**Background**
Farmers and spraying contractors treat fields that are too wet, too steep or too small for a tractor. They carry their machine in a pick-up or trailer, unfold it at the field's edge and fly dozens of short trips a day. They need an agricultural spraying drone with four rotors that folds for the road. The maker is a components company that casts light metal and moulds plastics on its own lines. It can't process carbon fibre in any form, and hand work must stay with assembly and testing.

**Goals**
- Carry 20 litres, or 20 kg, of liquid, and hover for at least 7 minutes with it.
- Spray up to 16 L/min, with the droplet size set in flight between about 100 and 400 microns, whatever the flow.
- Fold by hand, without tools, onto a floor space of 1.2 by 0.9 m.
- Not take off unless every arm is locked.
- Let one person change the battery without tools, and fill the tank through an opening of at least 80 mm.
- Report how much liquid is left, and warn before the pumps run dry.

**Constraints**
- Take-off mass with a full tank: 60 kg at most.
- It works in humid heat up to 40 °C, in dust and in its own spray. Pesticides and fertiliser reach every outside part, and it is hosed down daily.
- Parts that hang low will strike the crop now and then, and must survive it.
- Volume is 20,000 a year.
- It is a mid-priced working tool. Cost matters in every part, but not at the expense of flight safety.
- Wearing and damaged parts must be replaceable with common hand tools.

The designer's answer:

**What a full tank asks of the rotors**

I count on 35 kg with the battery, so 55 kg at take-off. Each rotor then holds 55 × 9.81 / 4 = 135 N in hover. For gusts and hard stops I want about twice that, and take 270 N as the peak.

Propellers of 1,270 mm sweep 1.27 m² each. Ideal hover power is 135^1.5 / √(2 × 1.2 × 1.27), about 900 W. With a propeller efficiency of 0.65 and 85% in motor and controller it becomes 1.63 kW, or 6.5 kW for four. A fifth of the charge is kept for landing, and at that fifth the controller forces the drone down. A 15.5 Ah battery, though 1.4 kg lighter, would then last only 6.2 minutes. At 52.2 V, 19 Ah hold 992 Wh, which last 992 × 0.8 × 60 / 6,500 = 7.3 minutes.

Six rotors with the same total area would need 1.04 m propellers. They could survive a failed motor, but they add two folds, two locks and two drives, and three arms a side to stow. I stay with four and accept that there is no spare rotor. One failure drops the drone, so it must keep its distance from anyone its radars and cameras see; how far has to be worked out.

**Four long arms beside one tank**

Spread, the propellers cover about 2.6 m each way. Arms that fold downward fail at once: the rear arm's axis is 590 mm above ground, and the rotor stands 618 mm out. So the arms swing sideways by 136° and lie along the tank.

Front and rear arms on one side then overlap, and must pass each other. I make the front half of the frame as the rear half turned over. This puts the front arms 92 mm lower, and each fold axis leans 5.5°. A folding rear arm rises by about 100 mm at its rotor and a front arm sinks by as much. One right-hand corner casting serves front and rear, and so does one arm root. The leaning axis would swing a folded rear arm out again, so a clip holds it.

The frame is a ladder of 2 mm aluminium box tubes, 25 × 60 at the sides and 25 × 50 across. Dowels take the corners' shear.

**The arm and its lock**

Peak thrust bends the tube with 270 N × 0.57 m = 154 N m at the socket's mouth. A 40 × 1.5 mm tube has a section modulus of 1,680 mm³, so it sees 91 MPa and its end rises 7 mm. A 30 mm tube would rise 17 mm. Carbon is closed to this maker, so the tube is 7075-T6, bonded and cross-screwed into a cast root.

The root turns on an 8 mm shoulder screw and stops on a broad face. Rotor lean and motor torque try to open the fold with 270 × sin 5° × 0.618 + 16 = 31 N m. At 69 mm from the pivot that is about 450 N, and the lock is preloaded to 800 N. A plain over-centre lever between stiff parts would lose its preload with the first wear. Mine pulls through two bowed spring-steel links that stretch about 0.2 mm, and a screw sets the force.

A catch snaps over the lever's tip. It holds the Hall switch and the lever holds the magnet, so only a shut lever reads as locked.

**Motor and propeller**

Hover takes about 7.5 N m at 1,750 rpm. Peak thrust needs 7.5 × 270 / 135 = 15 N m at about 2,500 rpm. The bought outrunner parts give 8 N m continuously and 16 N m at peak, and at 59 rpm/V reach 3,080 rpm unloaded. No gearbox is needed. Both torque margins are under a tenth and rest on an estimated efficiency, so torque and winding heat must be measured at 40 °C; if they fall short, the motor needs a longer stator. Two 6002 bearings carry the shaft; 270 N of thrust is about a tenth of one bearing's static rating.

The blades fold on sleeves between two 4 mm plates, and a disc spring gives the friction that keeps them where they are put. They are glass-filled nylon, which is softer than carbon-filled, so they are thick: 12.4 mm at the shank and about 8.6 mm at 250 mm from the pivot. Moulded in one shot, such a section would sink or leave voids. A core goes first, and a skin of about 3 mm is moulded over it. I estimate a pull of 4.6 kN at 2,500 rpm, which is 15 MPa across the eye beside its bore. With bending, I estimate 40 MPa in the shank, still to be tested.

**Liquid and battery near the middle**

The tank stands inside the ladder with the battery upright behind it. The liquid's centre lies 50 mm ahead of the middle, so emptying the tank shifts the balance by 20 × 50 / 55 = 18 mm, against rotors 669 mm fore and aft.

Three 20 kg load cells carry the tank and report what is left; a float switch warns of the end. The filler's narrowest bore is 91 mm. The battery slides down between two guides onto its connector, and a leaf latch catches its lid. Each of its 14 cells measures 148 × 134 × 9.8 mm, or 0.194 litres, and holds 19 × 52.2 / 14 = 71 Wh. That is 365 Wh per litre, and pouch cells for drones reach about 400. I allow 7.4 kg for the module.

**Droplets that don't depend on flow**

In a pressure nozzle, flow and droplet size change together, so it can't meet the brief. A spinning disc sets the size by its speed. By d = 3 / ω × √(σ / ρD) for water, a 77 mm disc should throw drops of 60 to 70 microns at 14,000 rpm, and some 400 at about 2,200 rpm.

One disc hangs under each rear rotor, where the downwash drives the spray into the crop. Two pumps of 12 L/min each feed them through a two-channel flowmeter. Each lance hangs on a rubber neck that folds when it strikes the crop.

**Current, heat and hoses**

Hover draws 6,500 / 52.2 = 125 A, within the connector's 200 A. The power board behind the battery gives each arm 31 A through 8 AWG leads. Leads, signals and the spray hose run inside the tubes, with slack at the folds. The front arms' power goes through the frame's side tubes.

A controller that loses 3% of 1.63 kW must shed 49 W. It hangs under the tube in the downwash, in a finned, gasketed housing. The lift motors have a data bus to themselves, so a fault in the sprayer can't block them.

**How each family is made**

- Corners, roots, levers, leg fittings, motor bases, bells and controller housings are die-cast in A380, which repays its tools at 20,000 to 80,000 a year. Machining is kept to forks, sockets, seats and holes.
- Frame tubes and motor mounts are cut from extrusions, and landing hoops are bent from 25 mm tube.
- The tank is blow-moulded HDPE. What is welded to it is HDPE too.
- Lances are glass-filled nylon; the rear cover and nose are flame-retardant PC-ABS. Their moulds open along the screws' wells where they can.
- Links and clamp plates are stamped.

The lift motors' stators, magnets and bearings are bought, and so are the atomizers' motors, pumps, valves, radars, cameras, load cells and the cell module.

**Building and repairing it**

The frame is dowelled and bolted first and gets the battery guides, then landing gear and power board. The nose, each arm and the tank are built and tested aside. Arms are hung and their locks bolted and set, the tank is lowered in, harnesses are plugged, the power board's lugs sealed with gel and covers closed. Each propeller is balanced as a unit and goes on with two screws. An arm comes off at one pivot bolt, once its lock is open and its leads and hose are disconnected.

**Check against the brief**

- 20 kg of liquid: met in thrust, with 4 × 270 N against 540 N of weight. The 20 litres are to be confirmed on the first tanks.
- 7 minutes' hover: 7.3 by calculation at 55 kg, with a fifth of the charge kept for the forced landing. At 40 °C air thins from 1.2 to 1.13 kg/m³, which leaves 7.1, before the electronics and heavier disc motors take their share. So the battery's size has to be worked out anew, and the hover is to be tested hot, as the efficiencies are estimates.
- 60 kg at take-off: met. My sum of parts and wiring, with the heavy blades and the 19 Ah battery, gives 55 kg with a full tank; to be weighed.
- Folded floor space: met, about 1.0 by 0.8 m, without tools.
- 16 L/min: the pumps are rated for 24; hose losses are to be tested. Droplets of 100 to 400 microns: to be tested at full flow. All below about 300 are missed there: for 100 microns each disc takes 0.133 kg/s × (35.3 m/s)² = 166 W at 8,760 rpm, or 0.18 N m, and its motor, 90 W at 14,000 rpm, gives 0.06, enough for only 2,900 rpm. It must give 0.2 N m at 8,760 rpm, with heavier leads, plugs and fuses back to the power board; room in the lance is to be checked.
- No take-off unlocked: all four levers are sensed; the interlock is to be tested.
- Battery change without tools and an 80 mm filler: met.
- Liquid left and dry warning: provided; accuracy to be tested.
- Heat, dust, chemicals and washing: to be tested. Nose and rear cover have openings and drains, so their boards rely on coating and mostly watertight plugs. The power board's lugs have neither, and wet fertiliser could short them and start a fire. So, though not in the model yet, adhesive-lined shrink tube is to seal their barrels, and the combs that part them are to be filled to the rim with a silicone gel that doesn't run. It peels off when an arm is changed, and is then filled in anew from a tube.
- Crop strikes: to be tested.
- Repair with hand tools: met for whole arms, locks, propellers, discs, lance shells and covers. Valves and disc motors are slow to change, as their leads run unbroken through the arm. The locks turn on sleeves held by M4 screws with locknuts, as rivets would have to be drilled out. A hex key reaches the frame's screw through a hole in the corner, and a ring spanner of 6 mm radius its nut from the side, where the nearest wall is 8 mm from the axis.
- 20,000 a year: the processes suit it. Cost: not costed; it has to be worked out part by part before release.

Two weak spots remain. The blades count on core and skin fusing, so first shots must be sectioned and spin-tested. And with both front arms folded alone the drone tips backward on a 4° slope, so the user folds one side after the other. Fields can be steeper, so the rear feet must move back; how far has to be worked out, tank full and empty.

Still to be drawn into the model:
- before release: distance to people, disc motors, rear feet, battery size, lug seals

design.py (build123d, millimetres) builds the pieces and their assembly, and ends with product, the parts list, where each made piece names the folder of its shop programs. Its other words: bodies: what moves as one, the first standing still; joins: how the copies of a body hold; joints: a tree, each at 0 in the pose drawn; stops: copies that meet at the end of a range; order: each copy with the way it comes from, and how far; show: about six seconds of the product at work; limbs: a latch, tab or flap that bends as part of its piece; carries: the load of its use; yearly: how many are made in a year; spec: the ratings, loads, sizes and flows of such a product; drives: what moves each axis; tools: tool points with their payload; balances: it walks, flies, swims or balances; harnesses: wires and cables with their ends, holds and runs, cut to length; tolerances: datums, sizes and fits that matter, by piece. Part 1 of 5:

FILE: design.py
"""Folding four-rotor spraying drone with a 20 litre tank. x to the right, y to the nose, z up."""
import functools
import math

from build123d import *


# ---- Frame: a ladder of four tubes that slopes down to the nose; its front half is the rear half turned over
FRAME_Z, FRAME_SLOPE, FRAME_END = 544, 12, 175
FRAME_INSIDE, FRAME_WALL = 168, 2
SIDE_W, SIDE_H = 25, 60
CROSS_W, CROSS_H = 25, 50
BOLT_RISE, BOLT_INNER_Y, FRAME_SLEEVE_D = 17, 104, 9  # the four bolts of a corner
TANK_BUFFER, BUFFER_SEAT = (30, 21), 2.2  # along and above a side tube's middle
FRAME_OUTSIDE, CROSS_Y = FRAME_INSIDE + SIDE_W, FRAME_END - CROSS_W / 2
FRAME_DOWELS, DOWEL_D, DOWEL_L, DOWEL_SEAT = [(CROSS_Y, -4), (BOLT_INNER_Y, -0.5)], 8, 12, 8  # they take a corner's shear
DOWEL_POSITION = 0.04  # the zone that the dowels' holes are held to, in tube and corner
BOLT_BOSS, DOWEL_BOSS, BOLT_WELL = (22, 16), (15, 11), (11.5, 7)  # across and high

# ---- Arms
ROTOR_X, ROTOR_Y, REAR_ARM_Z = 692, 669, 590
ARM_ANGLE, ARM_LENGTH, ROTOR_LEAN = 44, 618, 5
TUBE_D, TUBE_WALL, TUBE_START = 40, 1.5, 4
SOCKET_D, SOCKET_BORE, SOCKET_END, SOCKET_SCREW, SOCKET_PAD = 46, 40.3, 48, 37, 24.5
TUBE_PORTS = {"power": -163, "phases": -90, "motor": -43, "lance": -3}  # cable ports, from the rotor
LINED_PORTS, LINED_PORT_D = ("power", "phases"), 26
TUBE_TIE = -225  # a cable tie through the tube relieves the controller's plugs

# ---- Folds and their locks, along and across the arm from the fold's station
FOLD, FOLD_CANT, PIVOT_SIDE, STOP_FACE = 136, 5.5, 30, -12
EAR_OUT, EAR_T, FORK_GAP, FORK_OUT, FORK_DEPTH = 24, 7, 50.2, 31, 9
CORNER_WALL, CORNER_FLANGE, STOP_WALL = 4, 6, 8
NECK_APEX, NECK_FOOT, NECK_EDGE, FLANGE_END = 20, (-71, 42), -30.4, 122
LINK_PIN, CAM_PIN = (-28, -35.5), (23, -42)
LINK_W, LINK_T, LUG_T, LUG_FACE = 13, 2, 8.2, 8
LINK_GAP, LOCK_PIN_D, LOCK_SLEEVE_D = 9, 4, 7  # screws clamp the links on sleeves, which are the pivots
LOCK_GRIP = LINK_GAP + 2 * LINK_T
LINK_BOW, LINK_WAIST = 9, 4.5  # the links are the lock's spring
TOE_PIN, TOE_OVER = (8, 8), 1.5  # a hardened roller in the lever's toe, and how far it lies past centre
PIVOT_D, PIVOT_L, PIVOT_THREAD, PIVOT_WASHER = 8, 65, (6, 11), (14, 8.1, 1.2)  # shoulder screw to ISO 7379, support washers DIN 988
ADJUSTER_HEAD, ADJUSTER_TRAVEL = 2.8, 0.7  # the hexagon screw that sets a lock
ADJUSTER_SEAT = LUG_FACE - ADJUSTER_HEAD - ADJUSTER_TRAVEL
LEVER_OPEN, LINK_OPEN, CATCH_OPEN, LEVER_TIP, LEVER_INSIDE = 49, 28, 10, (96, -3), 7.5
CATCH_FOOT, CATCH_TOP, CATCH_HALF, CATCH_T, CATCH_HOOK, CATCH_SCREWS = 18.4, 22.6, 9, 1.8, 3, (102, 130)  # the safety catch at the lever's tip
DETECTOR_X, DETECTOR_FACE, DETECTOR, DETECTOR_RIM, TIE_Y = 78.5, 30.7, (6, 13), 0.8, 179
LEG_SCREWS = [(-62, -17), (-62, 20)]
CLIP_AT, CLIP_W, CLIP_T, CLIP_BORE, CLIP_WRAP, JAW_OPEN = 165, 36, 3.6, 40.4, 29.5, 7.5  # for a folded rear arm
CLIP_SCREWS = [(-42, 10.5), (-42, -10.5), (-70, 0)]

# ---- Motors and propellers, above the tube's axis
MOUNT_TOP, MOUNT_BOTTOM, MOUNT_HALF, MOUNT_SIDE = 26, -27, 30, 24.2
MOTOR_SCREWS = [(x, y) for x in (-22, 22) for y in (-33, 33)]
BEARING_Z, BEARING_D, BEARING_W, SHAFT_D = (26, 60), 32, 9, 15  # bearings 6002
STATOR_D, STATOR_H, STATOR_Z, TOWER_D = 100, 28, 43, 40
BELL_D, FAN_D, BELL_TOP, LEAD_X = 108, 128, 87, -38
CLAMP_T, CLAMP_L, BLADE_PIVOT, POST_SIDE = 4, 112, 38, 21
BLADE_BOLTS, CLAMP_POSTS = [(BLADE_PIVOT, 0), (-BLADE_PIVOT, 0)], [(0, POST_SIDE), (0, -POST_SIDE)]
POST_SHANK, NUT_POCKET = 8, 13
ROOT_D, ROOT_T, SLEEVE_D, WASHER_T, BLADE_SWING = 36, 12.8, 12, 1, (118, -114)  # swing: ahead and behind
BLADE_SPRING, SPRING_GAP = (25, 12.2, 0.7), 1.2  # disc spring DIN 2093 C 25, 1.6 high when free: 490 N and 1 N m of friction
SLEEVE_L = SPRING_GAP + ROOT_T + 2 * WASHER_T
# from the pivot: leading edge, trailing edge, pitch, thickness, thickness at the edges, camber, rise
BLADE_ROWS = [(4, 15.5, -15.5, 0, 12.4, 10.5, 0, 0), (34, 15.5, -16, 0, 12.4, 9, 0, 0), (60, 19, -28, 15, 12.2, 3, 1, 0),
              (100, 25, -49, 19, 11.4, 0.9, 1.9, 0), (150, 27, -55, 17, 10.2, 0.9, 2, 0.5), (250, 26, -48, 13, 8.6, 0.9, 1.9, 2),
              (400, 22, -35, 9.5, 6.1, 0.9, 1.4, 5), (530, 19, -25, 7.5, 3.7, 0.9, 1.1, 8),
              (597, 14, -18, 7, 2.4, 0.9, 0.8, 10)]
# A core, moulded first, fills the thick part of the blade to 3.2 under its skin, so that neither shot sinks or leaves voids
CORE_ROWS = [(4, 12, -12, 0, 5.8, 4.6, 0, 0), (34, 12, -13, 0, 5.8, 3.6, 0, 0), (60, 15, -19, 14.5, 5.7, 1.8, 0.5, 0.4),
             (100, 21, -26, 17.5, 5, 1.4, 0.7, 1), (150, 22, -26, 15.5, 3.8, 1.4, 0.6, 1.6), (250, 21, -18, 11, 2.4, 1.4, 0.5, 3.2),
             (400, 15, -3, 7, 1.6, 1.4, 0.1, 6.3)]
CORE_D, CORE_T, CORE_PIPS = 30, 6.2, [(210, 4, 4), (375, 6, 6.7)]  # pips centre it in the second mould
GUARD_VENTS, GUARD_VENT = (-50, -40, -30, 30, 40, 50, 60), (5, 28)  # the motor's air comes in through the guard's floor
GUARD_WALL, GUARD_BOTTOM, GUARD_SHOULDER, GUARD_TOP, GUARD_SEAT = 2, -50, 6, 38, 26.5

# ---- Speed controllers
ESC_X, ESC_L, ESC_W = -131, 130, 58
ESC_SEAM, ESC_FLOOR, ESC_BOARD_Z, FIN_PITCH = -30, -57, -52, 5.6
ESC_SCREWS = [(x, y) for x in (-56, 56) for y in (-14, 14)]
ESC_GASKET_T, ESC_RIM, ESC_RIB_X = 1.5, ESC_SEAM - 1.2, 30  # the gasket is squeezed by a fifth
PAD_X, PAD_SIZE, PAD_T, PAD_GAP = 19, (32, 44, 2), 1.5, 1.2  # under all twelve transistors and the shunts
GROMMET_Z, GROMMET_BORE = -22, 12.4
STRAP_X, STRAP_L, STRAP_SIDE = -101, 64, 26.5

# ---- Lances
NECK_SCREWS, NECK_END = [(16, 19), (-16, -19)], -98
NECK_FLANGE, NECK_FLANGE_T, NECK_SPACER, NECK_PLATE_T, NECK_PLATE_BORE = (46, 52, 6), 4.6, (7, 4.3, 4), 1.5, 36.6
LANCE_WALL, LANCE_LIP_D, NECK_GROOVE_D = 2, 24.4, 25.2  # the shells' lip lies in a groove of the neck and squeezes it
# height, inner edge, outer edge, half thickness
LANCE_ROWS = [(-88, -17.5, 17.5, 17), (-102, -21, 21, 18.5), (-125, -28, 27, 19), (-150, -33, 30, 19), (-185, -34, 31, 19), (-215, -32, 33, 19),
              (-236, -22, 20, 17)]
CUP_D, CUP_TOP, HOOD_Z, HOOD_D, DISC_D, HOOD_SCREW_Y = 48, -222, -293, 78, 77, 20.6
CUP_BOSS = (17.2, 20.5, -3.2, 3.2)  # inside the hood's collar, behind each cup screw
LANCE_SCREWS, CUP_SCREW = [(-20, -132), (21, -211)], (60, 7.5)  # the cup's: round from x, and above the hood
VALVE_TOP, VALVE_OUT_Z = -146, -156
HOSE_D, HOSE_BORE, HOSE_TOP, HOSE_END = 14, 10, (42, -184), (37, -283)
FEED_SEAT = 6.5  # how deep the feed pipe is bonded in the hood
GALLERY_FLOOR, GALLERY_WALL, SHAFT_SLEEVE_D, NOZZLE_D, NOZZLE_END = -10, 1.6, 11, 14, -14  # under the hood's top face

# ---- Landing gear: the corners of a hoop's centre line, y and z
LEG_D, LEG_WALL, LEG_BEND, HALF_TRACK, LEG_SPLAY = 25, 1.5, 50, 236, 7.3
HOOP = [(-196, 560), (-347, 162), (-291, 21), (-200, 21), (-125, 65), (52, 65), (127, 21), (218, 21), (261, 155), (215, 459)]
LEG_SEAT, LEG_SOCKET, FLANGE_T = 10, {"rear": 56, "front": 33}, 6
BAR_D, BAR_Z = 22, {"rear": 240, "front": 396}
TEE_SKEW, TEE_GAP, TEE_BOLT_X, TEE_BOSS, FOOT_Y = 7, 0.4, 32, 16, (-236, 164)
RADAR_D, RADAR_L, RADAR_BASE, RADAR_DROP, REAR_RADAR_X = 112, 146, 12, 70, -80

# ---- Covers: each facet is a point and its outward normal; those off the middle stand on both sides
COVER_WALL, COVER_RIM, COVER_PULL = 2.2, -178, 10
REAR_FACETS = [((0, -334, 600), (0, -1, math.tan(math.radians(COVER_PULL)))), ((0, -329, 647), (0, -0.5, 0.87)), ((0, -285, 672), (0, 0.15, 1)),
               ((135, -260, 664), (0.7, 0, 0.75)),
               ((108, -334, 600), (0.58, -0.81, 0.06)), ((150, -304, 600), (0.86, -0.5, 0)), ((190, -235, 600), (1, -0.025, 0)),
               ((0, -339, 550), (0, -0.71, -0.7)), ((0, -277, 487), (0, -0.21, -1)), ((133, -275, 487), (0.7, -0.2, -0.7)),
               ((0, -150, 600), (0, 1, 0))]
COVER_WELLS = [(116, -298, 651), (104, -280, 505)]
ANTENNA, COVER_SKID, COVER_PINHOLE = (160, -214, 660), (100, -279, 490), (35, -296, 648.6)
NOSE_SEAM, NOSE_FLOOR, NOSE_BACK = 520, 413, 177
NOSE_PLAN = [((0, NOSE_BACK), (0, -1)), ((190, 200), (1, 0)), ((190, 235), (0.95, 0.32)), ((128, 420), (0.67, 0.75)), ((0, 445), (0, 1))]
HOOD_FACETS = [((0, 240, 585), (0, 0.19, 1)), ((140, 240, 583), (0.75, 0.28, 0.7)), ((0, 444, 526), (0, 0.6, 0.8)), ((0, 0, 480), (0, 0, -1))]
TRAY_FACETS = [((0, 0, NOSE_FLOOR), (0, 0, -1)), ((150, 280, NOSE_FLOOR), (0.85, 0.29, -0.45)), ((0, 405, NOSE_FLOOR), (0, 0.75, -0.66)),
               ((0, 0, 560), (0, 0, 1))]
NOSE_POSTS = [(128, 278), (88, 380)]
BEARER_X, BEARER_W, BEARER_T, BEARER_TOP, BEARER_END = 100, 21, 6, 535, 310  # the nose lies on two bearers
BEARER_WEB, BEARER_DEPTH, HOOD_LIP, NOSE_DRAINS = 2.6, 28, 5, [(60, 191), (45, 368)]
BEARER_SPACER, BEARER_RISE, BEARER_SCREWS = (9, 5.3, 7), 18, (215, 258, 301)
FRONT_RADAR, RADAR_SCREW_R = (0, 296, 593), 42
LAMP, LINK_ANTENNA, CAMERA_Y, CAMERA_SCREW_X = (62, 490), (100, 326), 382, 28
CAMERA_AXIS_Z = NOSE_FLOOR - 42

# ---- Boards: middle, length, width
BOARD_T, BOARD_HOLE_IN, REAR_BOARD_Y, NOSE_BOARD_Z = 1.6, 5, -186, 424
BOARDS = {"Power": ((0, 588), 200, 68), "Spray": ((0, 524), 240, 44), "Distribution": ((0, 240), 170, 84), "Avionics": ((-59, 322), 56, 68),
          "Radio": ((30, 322), 114, 68)}
BOARD_PROPS = {"Spray": [(-40, 17), (40, 17), (-38, -17)], "Distribution": [(-16, 37), (0, -37)]}  # further screws, near the sockets
DAMPER_HOLE, DAMPER_LIFT = 4.3, 2.4  # the avionics board floats on four dampers
# Three CAN buses: one for the four lift motors alone, one for the system, and one behind the spray board for pumps and atomizers
MOTOR_CAN, SYSTEM_CAN, SPRAY_CAN = (["MCANH", "MCANL"], ["CANH", "CANL"], ["SCANH", "SCANL"])
VIDEO = ["TXP", "TXN", "RXP", "RXN"]  # 100 Mbit/s Ethernet
TERMINAL_X, TERMINAL_ROWS = 70, (24, 8, -8, -24)
SPRAY_WAYS = 3  # contacts of 3 A in each pole of the sprayer's feed
# reference: kind (or hole and pitch of plated holes), place, turn, nets from pin 1; of a pair, the right one comes first. JWPF plugs are watertight.
# None is a way with a blanking pin: the flowmeter's and the radio's plugs have two, so that they don't fit the higher voltages beside them.
SOCKETS = {
    "Controller": {"J1": ((4.2, 10), (-32, 0), 90, ["VBAT", "GND"]), "J2": ((3.4, 8), (41, 0), 90, ["U", "V", "W"]),
                   "J3": ("PH", (-41, 0), 90, MOTOR_CAN)},
    "Power": {"J1": ((6, 18), (0, 24), 0, ["VBAT", "GND"]), "J16": ((1.4, 4), (0, 24), 90, SYSTEM_CAN),
              **{f"J{2 + k + 4 * (side < 0)}": ("M5", (side * TERMINAL_X, y), -90 * side, [("VBAT", "GND")[k % 2]]) for side in (1, -1)
                 for k, y in enumerate(TERMINAL_ROWS)},
              "J10": ("JWPF", (52, 24), 90, MOTOR_CAN), "J11": ("JWPF", (-52, 24), 90, MOTOR_CAN),
              "J12": ("JWPF", (40, 24), 90, ["+5VS", "GND", "LOCKR"]), "J13": ("JWPF", (-40, 24), 90, ["+5VS", "GND", "LOCKL"]),
              "J14": ("JWPF", (50, -16), 90, ["VNOSE", "GND", *SYSTEM_CAN, *MOTOR_CAN]),
              "J15": ("JWPF", (-44, -22), 0, [*["VSPRAY"] * SPRAY_WAYS, *["GND"] * SPRAY_WAYS, *SYSTEM_CAN])},
    "Spray": {"J1": ("JWPF", (-56, 12), 0, [*["VBAT"] * SPRAY_WAYS, *["GND"] * SPRAY_WAYS, *SYSTEM_CAN]),
              "J2": ("JWPF", (72, -12), 0, ["VPUMPR", "GND", *SPRAY_CAN]), "J3": ("JWPF", (-72, -12), 0, ["VPUMPL", "GND", *SPRAY_CAN]),
              "J4": ("JWPF", (96, 12), 0, ["VDISCR", "GND", *SPRAY_CAN, "+12V", "VALVER"]),
              "J5": ("JWPF", (-96, 12), 0, ["VDISCL", "GND", *SPRAY_CAN, "+12V", "VALVEL"]),
              "J6": ("JWPF", (56, 12), 0, [None, "GND", "FLOWR", "FLOWL", "+12V", None]), "J7": ("JWPF", (-52, -12), 0, ["LEVEL", "GND"])},
    "Distribution": {"J1": ("JWPF", (74, -22), 90, ["VBAT", "GND", *SYSTEM_CAN, *MOTOR_CAN]),
                     "J2": ("JWPF", (76, -7), 90, MOTOR_CAN), "J3": ("JWPF", (-76, -7), 90, MOTOR_CAN),
                     "J4": ("JWPF", (76, 6), 90, ["+5VS", "GND", "LOCKR"]), "J5": ("JWPF", (-76, 6), 90, ["+5VS", "GND", "LOCKL"]),
                     "J6": ("JWPF", (0, 18), 0, ["+12VF", "GND", *SYSTEM_CAN]), "J7": ("JWPF", (-76, -22), 90, ["+12VR", "GND", *SYSTEM_CAN]),
                     "J8": ("JWPF", (68, 35), 0, ["+12VL", "LAMPS"]), "J9": ("JWPF", (-68, 35), 0, ["+12VL", "LAMPS"]),
                     **{f"J{10 + k}": ("JWPF", (x, -35), 0, ["+5VS", "GND", f"WEIGHT{k + 1}"]) for k, x in enumerate((58, -58, 20))},
                     "J13": ("JWPF", (0, 35), 0, ["+12V", "GND", *SYSTEM_CAN]), "J14": ("JWPF", (-51, 33), 0, ["+5V", "GND", *SYSTEM_CAN, *MOTOR_CAN]),
                     "J15": ("JWPF", (30, 33), 0, ["+5VR", "GND", *SYSTEM_CAN, None, None])},
    "Avionics": {"J1": ("JWPF", (8, -24), 0, ["+5V", "GND", *SYSTEM_CAN, *MOTOR_CAN])},
    "Radio": {"J1": ("JWPF", (0, -26), 0, ["+5V", "GND", *SYSTEM_CAN]), "J6": ("JWPF", (-32, 26), 0, VIDEO),
              "J2": ("U.FL", (50, -12), 0, ["GNSSR", "GND"]), "J3": ("U.FL", (-50, -12), 0, ["GNSSL", "GND"]),
              "J4": ("U.FL", (22, 12), 0, ["LINKR", "GND"]), "J5": ("U.FL", (-22, 12), 180, ["LINKL", "GND"])},
}
BULKHEAD_SCREWS = [(x, z) for x in (-122, 122) for z in (566, 591)]
LOCK_TIES = {"rear": (140, 612), "front": (140, 470)}  # on bulkhead and nose tray, between two holes each
METER, METER_SCREW_X = (0, -240, 520), 52

# ---- Battery
BATTERY_L, BATTERY_W, BATTERY_Y = 314, 80, -104
BATTERY_BOTTOM, BATTERY_SEAM, BATTERY_TOP, BATTERY_WALL = 468, 630, 650, 2.4
HANDLE_X, RIM_SCREW_X = 116, 104
GUIDE_BOTTOM, GUIDE_TOP, GUIDE_WALL = 462, 622, 3
BATTERY_DRAFT, GUIDE_PLAY, LID_RIBS = 0.6, 0.3, (76, 92, 128)
LATCH_X, LATCH_W, LATCH_T, LATCH_SCREW_X, LATCH_Z, LATCH_OPEN = 50, 30, 2.4, 7.5, 568, 4
LATCH_BARB, LATCH_FACE = (14, 4, 3), BATTERY_Y - BATTERY_W / 2 - 0.8  # wide, proud and high

# ---- Tank and pumps
TANK_WALL, TANK_FLUTE_X = 2.6, 42
LOAD_CELL_H, CELL_PAD_T, CELL_SCREW, SIDE_CELL_Y, CELL_NOTCH_X = 26, 10, 24, -12, 42
CELL_PAD_W, LUG_SCREW_Y, LUG_SCREW_Z, TANK_LUG = 20, 10, 22, (36, 4.5, 44)  # the lug: wide, thick and high
TANK_TOP = [((0, -58, 650), (0, -1, 0)), ((0, 176, 650), (0, 1, 0)), ((0, 42, 721), (0, -0.025, 1)), ((0, 42, 721), (0, 0.025, 1)),
            ((0, -58, 702), (0, -0.5, 0.87)), ((0, 125, 719), (0, 0.6, 0.8)), ((190, 42, 650), (1, -0.025, 0)), ((190, 42, 650), (1, 0.08, 0)),
            ((162, -58, 650), (0.7, -0.7, 0)), ((186, 90, 650), (0.87, 0.5, 0)), ((150, 42, 721), (0.65, -0.03, 0.76)),
            ((150, 42, 721), (0.65, 0.06, 0.76))]
TANK_LOW = [((0, -54, 500), (0, -1, 0)), ((0, 146, 500), (0, 1, 0)), ((158, 42, 560), (1, -0.03, -0.07)), ((158, 42, 560), (1, 0.08, -0.07)),
            ((0, -54, 455), (0, -0.9, -0.44)), ((0, 42, 272), (0, -0.03, -1)), ((0, 42, 272), (0, 0.05, -1)), ((0, 146, 335), (0, 0.7, -0.7)),
            ((112, 42, 272), (0.8, -0.03, -0.6)), ((112, 42, 272), (0.8, 0.08, -0.6)), ((118, 146, 420), (0.7, 0.7, -0.04)),
            ((108, -15, 375), (0.6, -0.7, -0.38)), ((0, 0, 660), (0, 0, 1))]
FILLER, FILLER_LEAN, FILLER_D, FILLER_H, CAP_D = (-98, 42, 720), 9, 100, 41, 124
SUMP_Z, PUMP_OFF, PUMP_FACE, PUMP_SCREW, PUMP_OUT_X, PUMP_PLUG_X = 296, 42, 26, 37, 44, 112
PUMP_MOTOR_D, SADDLE_X, SADDLE_W, SADDLE_SCREW = 50, 93.3, 7.4, 30.6
CAP_GASKET, STRAINER_GASKET = (FILLER_D - 0.4, FILLER_D - 14, 2), (35.6, 28, 1.5)
THREAD_PITCH, THREAD_DEPTH, THREAD_START, THREAD_TURN, CAP_SEAT, COLLAR_H = 6, 1.8, 9.5, -81, 1.6, 20
WELL_D, WELL_MOUTH, WELL_SEAT = 36, 29.5, 1.2
LEVEL_SWITCH = (-70, 345)
PUMP_SEAL, PUMP_GLAND = (18, 2), (21.1, 2.7)  # the inlet's O-ring and its recess

ADD, CUT = Mode.ADD, Mode.SUBTRACT
X, Y, Z, ORIGIN = Vector(1, 0, 0), Vector(0, 1, 0), Vector(0, 0, 1), Vector(0, 0, 0)


# ---------------------------------------------------------------- places

def sin(degrees):
    return math.sin(math.radians(degrees))


def cos(degrees):
    return math.cos(math.radians(degrees))


def tan(degrees):
    return math.tan(math.radians(degrees))


def spun(x, y, degrees):
    return x * cos(degrees) - y * sin(degrees), x * sin(degrees) + y * cos(degrees)


def spot(frame, *point):
    """A point of that frame, in its parent."""
    return (frame * Pos(Vector(*point))).position


def way(frame, *direction):
    return spot(frame, *direction) - frame.position


def flipped(vector, side=-1):
    vector = Vector(vector)
    return Vector(side * vector.X, vector.Y, vector.Z)


def both_sides(points):
    return [(side * p[0], *p[1:]) for p in points for side in (1, -1)]


def mirrored(frame):
    """The frame's twin on the left side; its y runs the other way."""
    return Location(Plane(flipped(frame.position), x_dir=flipped(way(frame, X)), z_dir=flipped(way(frame, Z))))


def level(z, x=0, y=0):
    return Plane((x, y, z), x_dir=X, z_dir=Z)


def beam_z(y):
    return FRAME_Z - y * tan(FRAME_SLOPE)


def in_corner(along, across):
    """A place given along and across the arm, in the corner's frame."""
    return spun(along, across - PIVOT_SIDE, -ARM_ANGLE)


REAR_ARM = Pos(ROTOR_X, -ROTOR_Y, REAR_ARM_Z) * Rot(0, 0, -ARM_ANGLE) * Pos(-ARM_LENGTH, 0, 0)
CANT = Rot(0, FOLD_CANT, 0)
CORNER = REAR_ARM * CANT * Pos(0, PIVOT_SIDE, 0) * Rot(0, 0, ARM_ANGLE)
TURN_OVER = Pos(0, 0, FRAME_Z) * Rot(180, 0, 0) * Pos(0, 0, -FRAME_Z)
FOLDED_ARM = CORNER * Rot(0, 0, FOLD) * CORNER.inverse() * REAR_ARM
CLIP = Location(Plane(spot(FOLDED_ARM, CLIP_AT, 0, 0), x_dir=X, z_dir=(0, -way(FOLDED_ARM, X).Y, -way(FOLDED_ARM, X).Z)))
CLIP_FOOT = FRAME_OUTSIDE - CLIP.position.X
BEAM = Pos(0, 0, FRAME_Z) * Rot(-FRAME_SLOPE, 0, 0)
HOOP_FRAME = Location(Plane((HALF_TRACK, 0, 0), x_dir=Y, z_dir=(cos(LEG_SPLAY), 0, sin(LEG_SPLAY))))
COVER_WAY = Vector(0, -cos(COVER_PULL), sin(COVER_PULL))
FILLER_FRAME = Pos(FILLER) * Rot(0, -FILLER_LEAN, 0)
SUMP_WAY = Vector(TANK_LOW[4][1]).normalized()


def on_sump(x, z):
    _, y0, z0 = TANK_LOW[4][0]
    return Vector(x, y0 + (z0 - z) * SUMP_WAY.Z / SUMP_WAY.Y, z)


MANIFOLD = Location(Plane(on_sump(0, SUMP_Z) + SUMP_WAY * PUMP_OFF, x_dir=X, z_dir=SUMP_WAY))


# ---------------------------------------------------------------- sketches and features

def outline(plane, corners):
    """A sketch through corners (x, y) or (x, y, radius)."""
    runs = []
    for before, corner, after in zip(corners[-1:] + corners[:-1], corners, corners[1:] + corners[:1]):
        here = Vector(corner[:2])
        if len(corner) < 3 or not corner[2]:
            runs.append([here])
            continue
        back, on = (Vector(before[:2]) - here).normalized(), (Vector(after[:2]) - here).normalized()
        half = back.get_angle(on) / 2
        reach = corner[2] / tan(half)
        runs.append([here + back * reach, here + (back + on).normalized() * (corner[2] / sin(half) - corner[2]), here + on * reach])
    edges = []
    for run, following in zip(runs, runs[1:] + runs[:1]):
        if len(run) == 3:
            edges.append(Edge.make_three_point_arc(*run))
        if (following[0] - run[-1]).length > 1e-6:
            edges.append(Edge.make_line(run[-1], following[0]))
    return plane * Face(Wire(edges))


def inset(corners, by):
    """The same corners with every side moved inward."""
    turn = math.copysign(1, sum(a[0] * b[1] - a[1] * b[0] for a, b in zip(corners, corners[1:] + corners[:1])))
    moved = []
    for before, corner, after in zip(corners[-1:] + corners[:-1], corners, corners[1:] + corners[:1]):
        here = Vector(corner[:2])
        a, b = (here - Vector(before[:2])).normalized(), (Vector(after[:2]) - here).normalized()
        here += Z.cross(a + b) * (turn * by / (1 + a.dot(b)))
        radius = max(corner[2] - math.copysign(1, turn * a.cross(b).Z) * by, 0.2) if len(corner) > 2 and corner[2] else 0
        moved.append((here.X, here.Y, radius))
    return moved


def box(x0, x1, y0, y1, r=0):
    return [(x0, y0, r), (x1, y0, r), (x1, y1, r), (x0, y1, r)]


def oblong(length, width, r=0):
    return box(-length / 2, length / 2, -width / 2, width / 2, r)


def about_x(half):
    """An outline from its half on the +y side."""
    return half + [(c[0], -c[1], *c[2:]) for c in half[::-1] if c[1]]


def about_y(half):
    return half + [(-c[0], *c[1:]) for c in half[::-1] if c[0]]


def lofted(sketches, ruled=True):
    return Solid.make_loft([sketch.outer_wire() for sketch in sketches], ruled)


def prism(plane, corners, height, draft=0, both=False, along=None):
    """An extrusion that narrows by its draft; both: to each side of the plane; along: at a slant."""
    step = plane.z_dir * height if along is None else along * (height / along.dot(plane.z_dir))
    if not draft:
        return Solid.extrude(outline(plane, corners).moved(Pos(-step if both else ORIGIN)), step * (2 if both else 1))
    end = outline(plane, inset(corners, step.length * tan(draft)))
    return lofted([end.moved(Pos(-step))] * both + [outline(plane, corners), end.moved(Pos(step))])


def rod(start, direction, d, length, draft=0):
    plane = Plane(Vector(start), z_dir=direction)
    return Solid.make_cone(d / 2, d / 2 - length * tan(draft), length, plane) if draft else Solid.make_cylinder(d / 2, length, plane)


def turned(profile, start=ORIGIN, direction=Z):
    """A body of revolution from its (radius, height) corners."""
    return Plane(Vector(start), z_dir=direction) * Solid.revolve(outline(Plane.XZ, profile), 360, Axis.Z)


def faceted(facets, radius, wall=0):
    """A body bounded by flat facets, all its edges rounded; with wall, the room inside it."""
    core = Solid.make_box(2000, 2000, 2000, Plane((-1000, -1000, -500)))
    for point, normal in facets:
        for side in (1, -1) if normal[0] else (1,):
            out = flipped(normal, side).normalized()
            core = core.split(Plane(flipped(point, side) - out * radius, z_dir=out), Keep.BOTTOM)
    return core.solid().offset_3d(None, radius - wall, kind=Kind.ARC)


def hole(at, along, d, depth, **more):
    """A drilled hole; more: tap and tap_depth, or ream."""
    return dict(at=tuple(Vector(at)), along=tuple(Vector(along).normalized()), d=d, depth=depth, **more)


def drill(holes):
    """Cuts the holes, each with its drill's point, into the piece being built."""
    for h in holes:
        r, depth = h.get("ream", h["d"]) / 2, h["depth"]
        mouth = [(h["tap"] / 2, -1), (h["tap"] / 2, h["tap_depth"]), (r, h["tap_depth"])] if "tap" in h else [(r, -1)]
        add(turned([(0, -1), *mouth, (r, depth), (0, depth + r / tan(59))], h["at"], h["along"]), mode=CUT)


def other_hand(piece, plane=Plane.XZ):
    with BuildPart() as twin:
        add(piece.solid().mirror(plane), clean=False)
    return twin.part


def revolved(profile):
    with BuildPart() as piece:
        revolve(outline(Plane.XZ, profile), Axis.Z)
    return piece.part


def ring(outside, bore, height):
    return revolved(box(bore / 2, outside / 2, 0, height))


# ---------------------------------------------------------------- frame

def frame_bolts(ys):
    return [(y, beam_z(y) + rise) for y in ys for rise in (BOLT_RISE, -BOLT_RISE)]


def frame_dowels(up):
    """Those of a rear corner (up 1) or a front one (up -1)."""
    return [(-up * y, beam_z(-up * y) + up * rise) for y, rise in FRAME_DOWELS]


def guide_screws():
    return [(BATTERY_Y + y, beam_z(BATTERY_Y + y) + rise) for y, rise in ((-15, 23), (15, -23))]


def bearer_bolts():
    return [beam_z(CROSS_Y) + rise for rise in (-BEARER_RISE, BEARER_RISE)]


def side_tube_holes(hand):
    def wall(side, places, d, depth=4, **more):
        return [hole(spot(BEAM.inverse(), side * SIDE_W / 2, y, z), X * -side, d, depth, **more) for y, z in places]

    bolts = frame_bolts((-CROSS_Y, -BOLT_INNER_Y, BOLT_INNER_Y, CROSS_Y))
    clip = [tuple(spot(CLIP, 0, *p))[1:] for p in CLIP_SCREWS]
    outside = wall(hand, bolts, 6.4, SIDE_W + 1) + wall(hand, bolts, FRAME_SLEEVE_D + 0.1) + wall(hand, clip, 3.3)
    inside = wall(-hand, guide_screws(), 3.3) + wall(-hand, [tuple(spot(BEAM, 0, *TANK_BUFFER))[1:]], 2.3)
    return outside + inside + [hole((0, SIDE_CELL_Y + y, SIDE_H / 2), -Z, d, 4) for y, d in ((-CELL_SCREW, 3.3), (CELL_SCREW, 3.3), (62, 10))]


def side_tube_dowels(hand):
    return [hole(spot(BEAM.inverse(), hand * SIDE_W / 2, y, z), X * -hand, DOWEL_D - 0.2, 4, ream=DOWEL_D + 0.03)
            for y, z in frame_dowels(1) + frame_dowels(-1)]


def make_side_tube(hand):
    with BuildPart() as tube:
        with BuildSketch(Plane.XZ):
            RectangleRounded(SIDE_W, SIDE_H, 3)
            RectangleRounded(SIDE_W - 2 * FRAME_WALL, SIDE_H - 2 * FRAME_WALL, 1, mode=CUT)
        extrude(amount=FRAME_END + 20, both=True)
        for end in (1, -1):  # mitred, so that the ends stand upright
            split(bisect_by=Plane((0, end * FRAME_END / cos(FRAME_SLOPE), 0), z_dir=way(BEAM.inverse(), Y * end)), keep=Keep.BOTTOM)
        drill(side_tube_holes(hand) + side_tube_dowels(hand))
    return tube.part


def cross_tube_section(end):
    """A box with two screw ports. In the front tube they reach the front wall, and take the nose bearers' bolts."""
    w, h, port = CROSS_W / 2 - FRAME_WALL, CROSS_H / 2 - FRAME_WALL, BOLT_RISE - 5.5
    free = [(5.5, -port, 5), (5.5, -h, 1), (w, -h, 1), (w, h, 1), (5.5, h, 1), (5.5, port, 5)]
    ahead = [(w, -port, 1), (w, port, 1)] if end == "front" else free
    with BuildSketch() as section:
        RectangleRounded(CROSS_W, CROSS_H, 2)
        add(outline(Plane.XY, ahead + [(-x, y, r) for x, y, r in reversed(free)]), mode=CUT)
        with Locations((0, BOLT_RISE), (0, -BOLT_RISE)):
            Circle(2.5, mode=CUT)
    return section.sketch


def cross_tube_holes(end):
    ports = [hole((side * FRAME_INSIDE, 0, z), X * -side, 5, 25, tap=6, tap_depth=22) for side in (1, -1) for z in (BOLT_RISE, -BOLT_RISE)]
    if end == "rear":
        face = [hole((x, -CROSS_W / 2, z - beam_z(-CROSS_Y)), Y, 3.3, 3) for x, z in BULKHEAD_SCREWS]
        face += [hole((x, CROSS_W / 2, z - beam_z(-CROSS_Y)), -Y, 3.3, 3) for x, z in LATCH_SCREWS]
    else:
        face = [hole((x, CROSS_W / 2, z - beam_z(CROSS_Y)), -Y, 4.2, CROSS_W + 2, tap=5, tap_depth=CROSS_W - FRAME_WALL - 1)
                for x in (-BEARER_X, BEARER_X) for z in bearer_bolts()]
    return ports + face + [hole((x, 0, CROSS_H / 2), -Z, 3.3, 15) for x in (-CELL_SCREW, CELL_SCREW)]


def make_cross_tube(end):
    with BuildPart() as tube:
        extrude(Plane.YZ * cross_tube_section(end), amount=FRAME_INSIDE, both=True)
        drill(cross_tube_holes(end))
    return tube.part


def corner_flange_plane():
    """The side tube's outer face, in the corner's frame."""
    return Plane(CORNER.inverse() * Location(Plane.YZ.offset(FRAME_OUTSIDE)))


def neck_line(depth):
    """The neck's stop wall and side wall, that far behind their outer faces."""
    apex = Vector(in_corner(STOP_FACE, NECK_APEX))
    far = apex + (Vector(NECK_FOOT) - apex) * 1.4
    return inset([in_corner(STOP_FACE, -90), (apex.X, apex.Y), (far.X, far.Y)], depth)


def cable_window():
    return prism(Plane.YZ.offset(-54), box(-19.2, -0.8, -19, 19, 6), 40, 1)


def lock_post():
    """The stop wall beside the window, thickened for the lock's pull."""
    edge = in_corner(STOP_FACE - CORNER_WALL / 2, NECK_EDGE)
    wall = [in_corner(along, across) for along, across, _ in box(STOP_FACE - STOP_WALL, STOP_FACE - CORNER_WALL / 2, -50, 0)]
    links = prism(Plane.XY, [in_corner(along, across) for along, across, _ in box(-30, 0, -50, NECK_EDGE + 0.5)], 10,
                  both=True) & prism(Plane.YZ.offset(-40), box(-60, 0, -LOCK_GRIP / 2 - 0.4, LOCK_GRIP / 2 + 0.4), -34, -0.6)
    return (prism(Plane.XY, wall, 27, both=True) & prism(Plane.XY, [(-70, edge[1] + 0.3), edge, (-30, edge[1]), (-30, -18.8), (-70, -19.6)], 30,
            both=True)) - links


def corner_ribs():
    """Two ribs lead the arm's moment from the ears along the flange; tall bosses tie the end bolts into ears and ribs."""
    far, ribs = -BOLT_INNER_Y + 11, []
    lines = [[(-200, 623.9), (-180, 625.8), (far, beam_z(far) + 27)], [(-200, 568.5), (-180, 571), (-CROSS_Y, 574.5), (far, beam_z(far))]]
    slope = prism(Plane.XY, [(-80, 18), (-30, 18), (-36, 50), (-62, FLANGE_END - 2), (-80, FLANGE_END - 2)], 80, both=True)
    for line in lines:
        strip = [(y, z - 3) for y, z in line] + [(y, z + 3) for y, z in line[::-1]]
        ribs.append(prism(corner_flange_plane(), strip, 46, 1, along=X) & slope)
    (upper, (y, z)), r = frame_bolts([-CROSS_Y]), BOLT_BOSS[0] / 2
    bosses = [rod((*at, 0), Z, *size, FOLD_CANT) for at, size in ((upper, BOLT_BOSS), *[(at, DOWEL_BOSS) for at in frame_dowels(1)])]
    bosses.append(prism(level(0, y, z), about_y([(r, -r, r - 1), (r - 0.4, r + 1)]), BOLT_BOSS[1], FOLD_CANT))
    return ribs + [corner_flange_plane() * boss for boss in bosses]


def corner_cores():
    """From the flange's face: leads for the end bolts' and the dowels' holes, and a pin where ear, rib and boss meet."""
    cores = ((frame_bolts([-CROSS_Y]), 5.8, 5), (frame_dowels(1), 7.2, DOWEL_SEAT), ([(-170, 572)], 3.6, 6))
    return [corner_flange_plane() * rod((*at, 0), Z, d, depth, FOLD_CANT) for places, d, depth in cores for at in places]


def neck_room(depth):
    """The hollow of the neck, open toward the frame, with the cable window."""
    wedge = prism(Plane.YZ.offset(-90), box(-60, 70, -25.4, 25.4), 80, 0.7)
    edge = in_corner(STOP_FACE - CORNER_WALL / 2, NECK_EDGE)
    plan = prism(Plane.XY, neck_line(depth), 40, both=True) + prism(Plane.XY, box(-90, edge[0], -58, 10), 40, both=True)
    return (wedge & plan) + cable_window()


def corner_pockets(side):
    """Three shallow pockets between the ribs of an ear."""
    shapes = [[(-52, -29, 2), (-17, -9, 2), (-52, -7, 2)], [(-52, -3, 2), (-15, -5, 2), (-52, 17, 2)],
              [(-13, -1, 1), (-12, 13, 2), (-52, 32, 2), (-52, 22, 2)]]
    return [prism(level(side * (FORK_OUT + 2)), shape, -side * 4, 10) for shape in shapes]


def in_flange(places, d, depth, **more):
    flange = corner_flange_plane()
    return [hole(flange.from_local_coords((y, z, 0)), flange.z_dir, d, depth, **more) for y, z in places]


def corner_dowels():
    return in_flange(frame_dowels(1), DOWEL_D - 0.2, DOWEL_SEAT + 0.5, ream=DOWEL_D - 0.02)


def corner_holes():
    bolts = in_flange(frame_bolts([-CROSS_Y]), 6.4, BOLT_WELL[1] + 1) + in_flange(frame_bolts([-BOLT_INNER_Y]), 6.4, CORNER_FLANGE + 1)
    legs = [hole((x, y, side * 32), Z * -side, 4.2, 11, tap=5, tap_depth=9.5) for x, y in LEG_SCREWS for side in (1, -1)]
    pivot = [hole((*in_corner(*LINK_PIN), side * 32), Z * -side, d, depth)
             for side, d, depth in ((1, 9.5, 8), (-1, 9.5, 8), (1, LOCK_SLEEVE_D + 0.1, 38))]  # with a way for the screw and its key
    tie = in_flange([(-TIE_Y, beam_z(-TIE_Y) + rise) for rise in (12, 2)], 3.3, 10)  # for a cable tie
    return bolts + legs + pivot + tie + [hole((0, 0, FORK_OUT), -Z, PIVOT_D - 0.2, 2 * FORK_OUT + 3, ream=PIVOT_D + 0.03)]


@functools.cache
def make_corner(raw=False):
    """Right-hand frame corner: a flange, a hollow neck with the stop face, and the fork."""
    plan = [(-80, -40), (-50, -39, 4), (13, -8, 13), (13, 9, 12), (-68, 47, 4), (-80, 48)]
    edge, (link_x, link_y) = in_corner(STOP_FACE - CORNER_WALL / 2, NECK_EDGE), in_corner(*LINK_PIN)
    with BuildPart() as corner:
        extrude(outline(Plane.XY, plan), amount=40, both=True)
        add(prism(Plane.YZ.offset(-90), oblong(160, 2 * (FORK_OUT + 90 * tan(0.6))), 110, 0.6), mode=Mode.INTERSECT)
        gap = prism(Plane.YZ.offset(20), oblong(160, FORK_GAP - 0.4), -110, 0.6)
        add(gap - prism(Plane.XY, neck_line(0), 40, both=True), mode=CUT)
        add(gap & prism(Plane.XY, box(edge[0] - 5, 20, -60, edge[1]), 40, both=True), mode=CUT)
        flange = [(-183, beam_z(-183) - 14, 4), (-176, beam_z(-176) - 30, 8), (-91, beam_z(-91) - 27, 10), (-88, beam_z(-88) + 27, 12),
                  (-168, 632, 6), (-183, 632, 3)]
        add(corner_ribs())
        add(prism(corner_flange_plane(), flange, CORNER_FLANGE, 3, along=X).split(Plane((-72, FLANGE_END, 0), z_dir=(0.01, 1, 0)), Keep.BOTTOM))
        add(neck_room(CORNER_WALL), mode=CUT)
        add(lock_post())
        lug = prism(Plane.YZ.offset(-40), box(-50, 0, -LUG_T / 2 - 0.2, LUG_T / 2 + 0.2), -34, 0.6)
        eye = [(link_x - 6.5, link_y - 6.4, 6), (edge[0], link_y - 6.7), edge, (edge[0] + 6, link_y + 6.5), (link_x - 6.5, link_y + 6.2, 6)]
        add(lug & prism(Plane.XY, eye, 10, both=True))
        split(bisect_by=corner_flange_plane(), keep=Keep.TOP)
        add(corner_pockets(1) + corner_pockets(-1) + corner_cores(), mode=CUT)
        add([corner_flange_plane() * rod((*at, BOLT_WELL[1]), Z, BOLT_WELL[0], 10, -FOLD_CANT) for at in frame_bolts([-CROSS_Y])], mode=CUT)
        if not raw:
            extrude(outline(Plane.XY, box(-FORK_DEPTH, 20, -40, 40)), amount=FORK_GAP / 2, both=True, mode=CUT)  # milled for the bushes' flanges
            drill(corner_holes() + corner_dowels())
    return corner.part


def arm_root_holes():
    return [hole(spot(CANT, 0, PIVOT_SIDE, EAR_OUT), way(CANT, -Z), 9.8, 2 * EAR_OUT + 3, ream=10),  # H7 for flanged bushes 8 x 10
            hole(spot(CANT, ADJUSTER_SEAT, CAM_PIN[1], 0), way(CANT, -X), 3.3, 14, tap=4, tap_depth=12.8),
            *[hole((SOCKET_SCREW, 0, side * SOCKET_PAD), Z * -side, 3.3, 8, tap=4, tap_depth=6.5) for side in (1, -1)]]


def socket_core():
    return turned([(0, TUBE_START), (19.56, TUBE_START), (19.95, SOCKET_END - 1), (20.8, SOCKET_END), (20.8, SOCKET_END + 1), (0, SOCKET_END + 1)],
                  direction=X)


def fold_stop():
    """Heel and tip of the finger that lies on the neck when the arm is folded, from the pivot."""
    apex = Vector(in_corner(STOP_FACE, NECK_APEX))
    wall = (Vector(NECK_FOOT) - apex).normalized()
    return [spun(p.X, p.Y, ARM_ANGLE - FOLD) for p in (apex - wall * 4.5, apex + wall * 11)]


@functools.cache
def make_arm_root(raw=False):
    """Right-hand arm root: socket, stop flange, two ears with their fold stops, and the lock's lug."""
    across, flat = Plane(CANT * Location(Plane.XZ)), Plane(CANT * Pos(0, PIVOT_SIDE, 0))
    heel, finger = fold_stop()
    ear = [(STOP_FACE - 1, -PIVOT_SIDE), (30, -PIVOT_SIDE), (finger[0] + 9, finger[1], 3), finger, heel, (STOP_FACE - 1, heel[1], 10)]
    with BuildPart() as root:
        add(turned([(0, -20), (SOCKET_D / 2, -20), (SOCKET_D / 2, SOCKET_END, 1), (0, SOCKET_END)], direction=X))
        add(rod((SOCKET_SCREW, 0, -30), Z, 9, 60) & prism(Plane.XZ, box(0, 60, -SOCKET_PAD, SOCKET_PAD), 6, 0.55, both=True))
        add(prism(across, box(-20, STOP_FACE + 5, -23.2, 23.2), 27.5, 1))
        add(prism(across, box(-20, STOP_FACE + 5, -23.2, 23.2), -22, 1))
        for side in (1, -1):
            low, high = sorted((side * (EAR_OUT - EAR_T), side * (EAR_OUT + 0.22)))
            add(prism(across, box(-20, 45, low, high), -60, 0.55) & prism(flat, ear, 30, both=True))
        lug = [(STOP_FACE, -18), (-4.5, -48, 2), (ADJUSTER_SEAT - 0.08, -48, 1), (ADJUSTER_SEAT + 0.08, -36, 2), (9, -27), (14, -18)]
        add(prism(across, box(-20, 20, -LUG_T / 2 - 0.3, LUG_T / 2 + 0.3), 50, 0.55) & prism(Plane(CANT), lug, 10, both=True))
        split(bisect_by=Plane(CANT * Location(Plane.YZ.offset(STOP_FACE))), keep=Keep.TOP)
        add(socket_core(), mode=CUT)
        add(rod((-16, 0, 0), X, 38, 16 + TUBE_START, 3), mode=CUT)
        if not raw:
            add(rod((TUBE_START, 0, 0), X, SOCKET_BORE, SOCKET_END), mode=CUT)  # bored for a bond line of 0.15
            drill(arm_root_holes())
    return root.part


def lock_link_corners():
    """The link along x from its frame pin; the thumb meets the stop wall when it is swung open.
    The bowed waists of a pair stretch 0.2 under the lock's preload of 800 N, twice what flight asks."""
    length, r, waist = math.dist(LINK_PIN, CAM_PIN), LINK_W / 2, LINK_WAIST - LINK_BOW
    return [(-r, -LINK_BOW, 8), (length - 16, -LINK_BOW, 10), (length - 4, -r, 5), (length + r, -r, r - 0.1), (length + r, r, r - 0.1),
            (length - r, r, 5), (length - 9, waist + 1.5, 3), (length - 16.5, waist, 6), (11, waist, 4), (10, r, 1.5), (1, r, 2), (1, 14.1, 2.5),
            (-r, 14.1, 4)]


def make_lock_link():
    with BuildPart() as link:
        with BuildSketch():
            add(outline(Plane.XY, lock_link_corners()))
            with Locations((0, 0), (math.dist(LINK_PIN, CAM_PIN), 0)):
                Circle(LOCK_PIN_D / 2 + 0.05, mode=CUT)
        extrude(amount=LINK_T)
    return link.part


TOE = (LUG_FACE - CAM_PIN[0] + TOE_PIN[0] / 2, -TOE_OVER)
LEVER_MAGNETS = {hand: (DETECTOR_X * cos(FOLD_CANT) - CAM_PIN[0], LEVER_INSIDE, hand * DETECTOR_X * sin(FOLD_CANT)) for hand in (1, -1)}
LEVER_HOLES = [hole((0, 0, LUG_T / 2), -Z, LOCK_SLEEVE_D + 0.1, LUG_T + 1),
               hole((*TOE, LUG_T / 2), -Z, TOE_PIN[0] - 0.2, LUG_T + 2, ream=TOE_PIN[0] + 0.03),
               *[hole(at, -Y, 4.1, 2.2) for at in LEVER_MAGNETS.values()]]


def make_lock_lever(raw=False):
    """The roller in its toe bears on the adjuster's head 8 degrees past centre, and its pad on the catch's foot."""
    pad, (tip, back), inside, (x, y) = -CAM_PIN[1] - CATCH_TOP, LEVER_TIP, LEVER_INSIDE, TOE
    handle = [(-1.3, -11), (-1.3, -14, 1), (23, -14, 10), (54, 2, 8), (71, 2, 3), (80, back, 5), (tip, back, 0.8), (tip, 1, 1.5), (82, 1, 2),
              (74, inside, 4), (68, inside, 1), (67, pad, 1), (63, pad, 1), (62, inside, 1), (50, inside, 10), (21, -8.5, 6), (4, -8.5, 2)]
    toe = [(x - 1.6, y - 5.7, 0.8), (-6, y - 6, 3), (2, -11), (20, -11), (5, 6.5, 5), (-4, 6.5, 5), (-7, y + 6, 2), (x - 1.6, y + 5.7, 0.8)]
    with BuildPart() as lever:
        add(prism(Plane.XY, handle, 11, 1, both=True))
        add(prism(Plane.XY, toe, LUG_T / 2, 1, both=True))
        if not raw:
            drill(LEVER_HOLES)
    return lever.part

CATCH_X, CATCH_FACE, FINGER_HALF = CAM_PIN[0] + LEVER_TIP[0] + 1, 0.2 - CAM_PIN[1] - LEVER_TIP[1], 6.5


def catch_window():
    """The mould reaches the hook's face through the foot."""
    return prism(Plane.XZ.offset(CATCH_FACE), box(CATCH_X - CATCH_HOOK - 0.7, CATCH_X, -FINGER_HALF, FINGER_HALF), 16 - CATCH_FACE, -0.6)


def make_lock_catch():
    """A saddle on the tube. Its finger snaps over the shut lever's tip, and a thumb bends it back with 15 N; its boss holds the detector."""
    nose, back = CATCH_X - CATCH_HOOK - 0.5, CATCH_X + CATCH_T
    finger = [(nose, -CATCH_TOP + 1), (nose, -CATCH_FACE - 0.8), (CATCH_X + 0.4, -CATCH_FACE - 7), (back - 0.1, -CATCH_FACE - 7),
              (back + 0.4, -CATCH_TOP + 1)]
    with BuildPart() as catch:
        add(prism(Plane.XZ.offset(CATCH_FOOT), box(DETECTOR_X - 7, CATCH_SCREWS[1] + 5, -CATCH_HALF, CATCH_HALF, 3), CATCH_TOP - CATCH_FOOT, 1))
        add(prism(Plane.XY, finger, 10, both=True) & prism(Plane.XZ.offset(20), box(0, 140, -FINGER_HALF, FINGER_HALF), 40, 0.6))
        add(rod((DETECTOR_X, -DETECTOR_FACE, 0), Y, DETECTOR[0] + 4, DETECTOR_FACE - CATCH_TOP + 1, -1))
        add([rod(ORIGIN, X, TUBE_D, 200), catch_window(), rod((DETECTOR_X, -DETECTOR_FACE, 0), Y, DETECTOR[0] - 0.08, 14, -0.5)], mode=CUT)
        add([rod((x, -CATCH_TOP, 0), Y, 3.2, 4) for x in CATCH_SCREWS], mode=CUT)
    return catch.part


def make_pivot_bolt():
    (d, length), r = PIVOT_THREAD, PIVOT_D / 2 - 0.01
    with BuildPart() as bolt:
        revolve(outline(Plane.XZ, [(0, -PIVOT_L - length), (d / 2, -PIVOT_L - length, 0.6), (d / 2, -PIVOT_L), (r, -PIVOT_L, 0.3), (r, 0), (6.5, 0),
                                   (6.5, 5.5, 0.5), (0, 5.5)]), Axis.Z)
        with BuildSketch(level(5.5)):
            RegularPolygon(2, 6, major_radius=False)
        extrude(amount=-3.3, mode=CUT)
    return bolt.part


def make_pivot_bush():
    return revolved([(4, -6.5), (4.8, -6.5), (5.02, -5.9), (5.02, 0), (7.5, 0), (7.5, 1), (4, 1, 0.9)])


CLIP_HOLES = [hole((CLIP_FOOT + CLIP_T, *p), -X, 4.5, CLIP_T + 1) for p in CLIP_SCREWS]


def make_arm_clip(raw=False):
    """Two jaws with a mouth of 34 on a ribbed stalk: 25 N pulls the tube out, and its weight pulls with 7."""
    r, half = CLIP_BORE / 2, CLIP_W / 2
    nose = Vector(spun(3, r, -CLIP_WRAP))
    lip = nose + spun(12, 0, 35)
    inside = [(-r, r, r), (r * tan(CLIP_WRAP / 2), r, r), (nose.X, nose.Y, 4.5), (lip.X, lip.Y)]
    outside = inset(about_x(inside), -CLIP_T)[:3] + [tuple(lip + spun(0, CLIP_T, 35))[:2] + (1,)]
    stalk = [(CLIP_FOOT + 0.2, -54), (-r - 0.2, -4), (-r - 0.2, 5.5), (CLIP_FOOT + 0.2, -38)]
    with BuildPart() as clip:
        add(prism(Plane.XY, about_x(inside + outside[::-1]), half, 0.9, both=True))
        add(prism(Plane.XY, stalk, 6, 0.6, both=True) - [prism(level(side * 6), inset(stalk, 3), side * -4.7, 1) for side in (1, -1)])
        add(prism(Plane.XY, box(CLIP_FOOT, CLIP_FOOT + CLIP_T, -76, -35.5, 1), half, 0.55, both=True))
        if not raw:
            drill(CLIP_HOLES)
    return clip.part


def make_tank_buffer():
    return revolved([(1.65, 0), (7.5, 0), (6.25, 8, 0.9), (3.4, 8), (3.4, BUFFER_SEAT), (1.65, BUFFER_SEAT)])


# ---------------------------------------------------------------- landing gear

def on_hoop(y, z):
    return spot(HOOP_FRAME, y, z / cos(LEG_SPLAY), 0)


def leg_pad(end):
    """The underside of a right-hand corner, and the sign that turns its normal down; x and y as in the corner."""
    if end == "rear":
        return Plane(CORNER * Pos(0, 0, -FORK_OUT) * Rot(0, -0.6, 0)), -1
    return Plane(TURN_OVER * CORNER * Pos(0, 0, FORK_OUT) * Rot(0, 0.6, 0)), 1


def leg_axis(end):
    """Where a right leg's axis meets its corner, and the way down the leg."""
    top, knee = [on_hoop(*p) for p in (HOOP[:2] if end == "rear" else HOOP[:-3:-1])]
    down, (pad, _) = (knee - top).normalized(), leg_pad(end)
    return top + down * ((pad.origin - top).dot(pad.z_dir) / down.dot(pad.z_dir)), down


def leg_bolt(end):
    top, down = leg_axis(end)
    return top + down * (LEG_SOCKET[end] - 11)


def hoop_corners():
    ends = [spot(HOOP_FRAME.inverse(), top + down * LEG_SEAT) for top, down in map(leg_axis, ("rear", "front"))]
    return [ends[0], *[Vector(y, z / cos(LEG_SPLAY)) for y, z in HOOP[1:-1]], ends[1]]


def hoop_holes():
    holes, flat = [], HOOP_FRAME.inverse()
    for end in ("rear", "front"):
        across = Z.cross(way(flat, leg_axis(end)[1]))
        holes += [hole(spot(flat, leg_bolt(end)) + Z * (LEG_D / 2), -Z, 5.2, LEG_D + 1),
                  hole(spot(flat, tee_centre(end)) + across * (LEG_D / 2), -across, 6.3, LEG_D + 1)]
    return holes


def make_landing_hoop():
    corners = [Vector(c.X, c.Y) for c in hoop_corners()]
    with BuildPart() as hoop:
        with BuildLine() as path:
            FilletPolyline(*corners, radius=LEG_BEND)
        with BuildSketch(Plane(corners[0], x_dir=Z, z_dir=corners[1] - corners[0])):
            Circle(LEG_D / 2)
            Circle(LEG_D / 2 - LEG_WALL, mode=CUT)
        sweep(path=path.wire())
        drill(hoop_holes())
    return hoop.part


def leg_fitting_holes(end):
    (pad, down), across = leg_pad(end), way(HOOP_FRAME, Z)
    return [hole(leg_bolt(end) + across * 16.5, -across, 5.2, 34)] + [hole(pad.from_local_coords(p), pad.z_dir * down, 5.4, FLANGE_T + 1)
            for p in LEG_SCREWS]


def make_leg_fitting(end, raw=False):
    (top, down), (pad, side) = leg_axis(end), leg_pad(end)
    centre = pad.to_local_coords(top)
    flange = [(-52, -31, 6), (-52, 29, 6), (centre.X + 4, max(centre.Y + 18.5, 29), 10), (centre.X - 18.5, centre.Y + 18.5, 14),
              (centre.X - 18.5, centre.Y - 12, 14), (-74, -31, 8)]
    with BuildPart() as fitting:
        add(rod(top - down * 10, down, 33, LEG_SOCKET[end] + 10, 0.8))
        split(bisect_by=pad.offset(side), keep=Keep.TOP if side > 0 else Keep.BOTTOM)
        add(prism(pad, flange, side * FLANGE_T, 2, along=down))
        mouth = LEG_D / 2 + 0.03 + (LEG_SOCKET[end] - LEG_SEAT) * tan(0.55)
        add(turned([(0, -12), (10.6, -12), (10, LEG_SEAT), (LEG_D / 2 + 0.03, LEG_SEAT), (mouth, LEG_SOCKET[end] - 0.7),
                    (mouth + 0.7, LEG_SOCKET[end]), (0, LEG_SOCKET[end])], top, down), mode=CUT)
        if not raw:
            drill(leg_fitting_holes(end))
    return fitting.part


def tee_centre(end):
    top, down = leg_axis(end)
    return top + down * ((BAR_Z[end] - top.Z) / down.Z)


def crossbar_half(end):
    return round(tee_centre(end).X - 16)


HANGER_X = {"base": REAR_RADAR_X - 4, "dome": REAR_RADAR_X + RADAR_L}
HANGER_DROP = {"base": RADAR_DROP - 44, "dome": RADAR_DROP}


def crossbar_holes(end):
    across = X.cross(leg_axis(end)[1]).normalized()
    bolts = [hole(X * side * (tee_centre(end).X - TEE_BOLT_X) + across * (BAR_D / 2), -across, 5.2, BAR_D + 1) for side in (1, -1)]
    return bolts + [hole((x + 7, 0, BAR_D / 2), -Z, 3.3, 4) for x in HANGER_X.values() if end == "rear"]


def make_crossbar(end):
    with BuildPart() as bar:
        with BuildSketch(Plane.YZ):
            Circle(BAR_D / 2)
            Circle(BAR_D / 2 - LEG_WALL, mode=CUT)
        extrude(amount=crossbar_half(end), both=True)
        drill(crossbar_holes(end))
    return bar.part


def tee_bores():
    leg = Vector(sin(TEE_SKEW), cos(TEE_SKEW))
    return [rod(leg * -40, leg, LEG_D + 0.1, 80), rod(ORIGIN, X, BAR_D, 70)]


def make_tee_clamp():
    """One half; a bolt through the leg and one through the crossbar draw the pair shut."""
    with BuildPart() as half:
        add(turned([(0, -23), (12, -23), (15.5, -22, 1), (15.5, 22, 1), (12, 23), (0, 23)], direction=(sin(TEE_SKEW), cos(TEE_SKEW), 0)))
        add(turned([(0, 0), (14, 0), (14, 45, 1), (10, 46), (0, 46)], direction=X))
        add([rod((x, 0, 8), Z, 13, TEE_BOSS - 8, 3) for x in (0, TEE_BOLT_X)])
        split(bisect_by=level(TEE_GAP), keep=Keep.TOP)
        add(tee_bores(), mode=CUT)
        add([rod((x, 0, TEE_BOSS), -Z, 5.4, 8, 1) for x in (0, TEE_BOLT_X)], mode=CUT)
    return half.part


def make_foot():
    """A rubber shoe, sprung over the skid."""
    sole = HOOP[2][1]
    with BuildPart() as foot:
        extrude(outline(Plane.XY, about_y([(13, -sole, 3), (18, -4, 12), (14, 16.5, 12)])), amount=13, both=True)
        Cylinder(LEG_D / 2, 30, mode=CUT)
        extrude(outline(Plane.XY, box(-1, 1, 5, 20)), amount=15, both=True, mode=CUT)
    return foot.part


HANGER_HOLES = [hole((0, 15, 7), -Y, 4.4, 5)]


def make_radar_hanger(end, raw=False):
    drop = HANGER_DROP[end]
    with BuildPart() as hanger:
        add(prism(Plane.XY, about_y([(7, -drop - 7, 6), (8, -17, 6), (14.5, -6, 10), (14.5, 15.1, 10)]), 4, 1))
        add(prism(Plane.XY, box(-14.3, 14.3, -13.8, 15.1, 10), 14, 0.8))
        add(rod((0, 0, 14), -Z, BAR_D + 0.36, 14, 0.6), mode=CUT)
        add(rod((0, -drop, 4), -Z, 4.5, 4, 1), mode=CUT)
        if not raw:
            drill(HANGER_HOLES)
    return hanger.part


def radar_screws():
    return [spun(RADAR_SCREW_R, 0, a) for a in (90, 210, 330)]
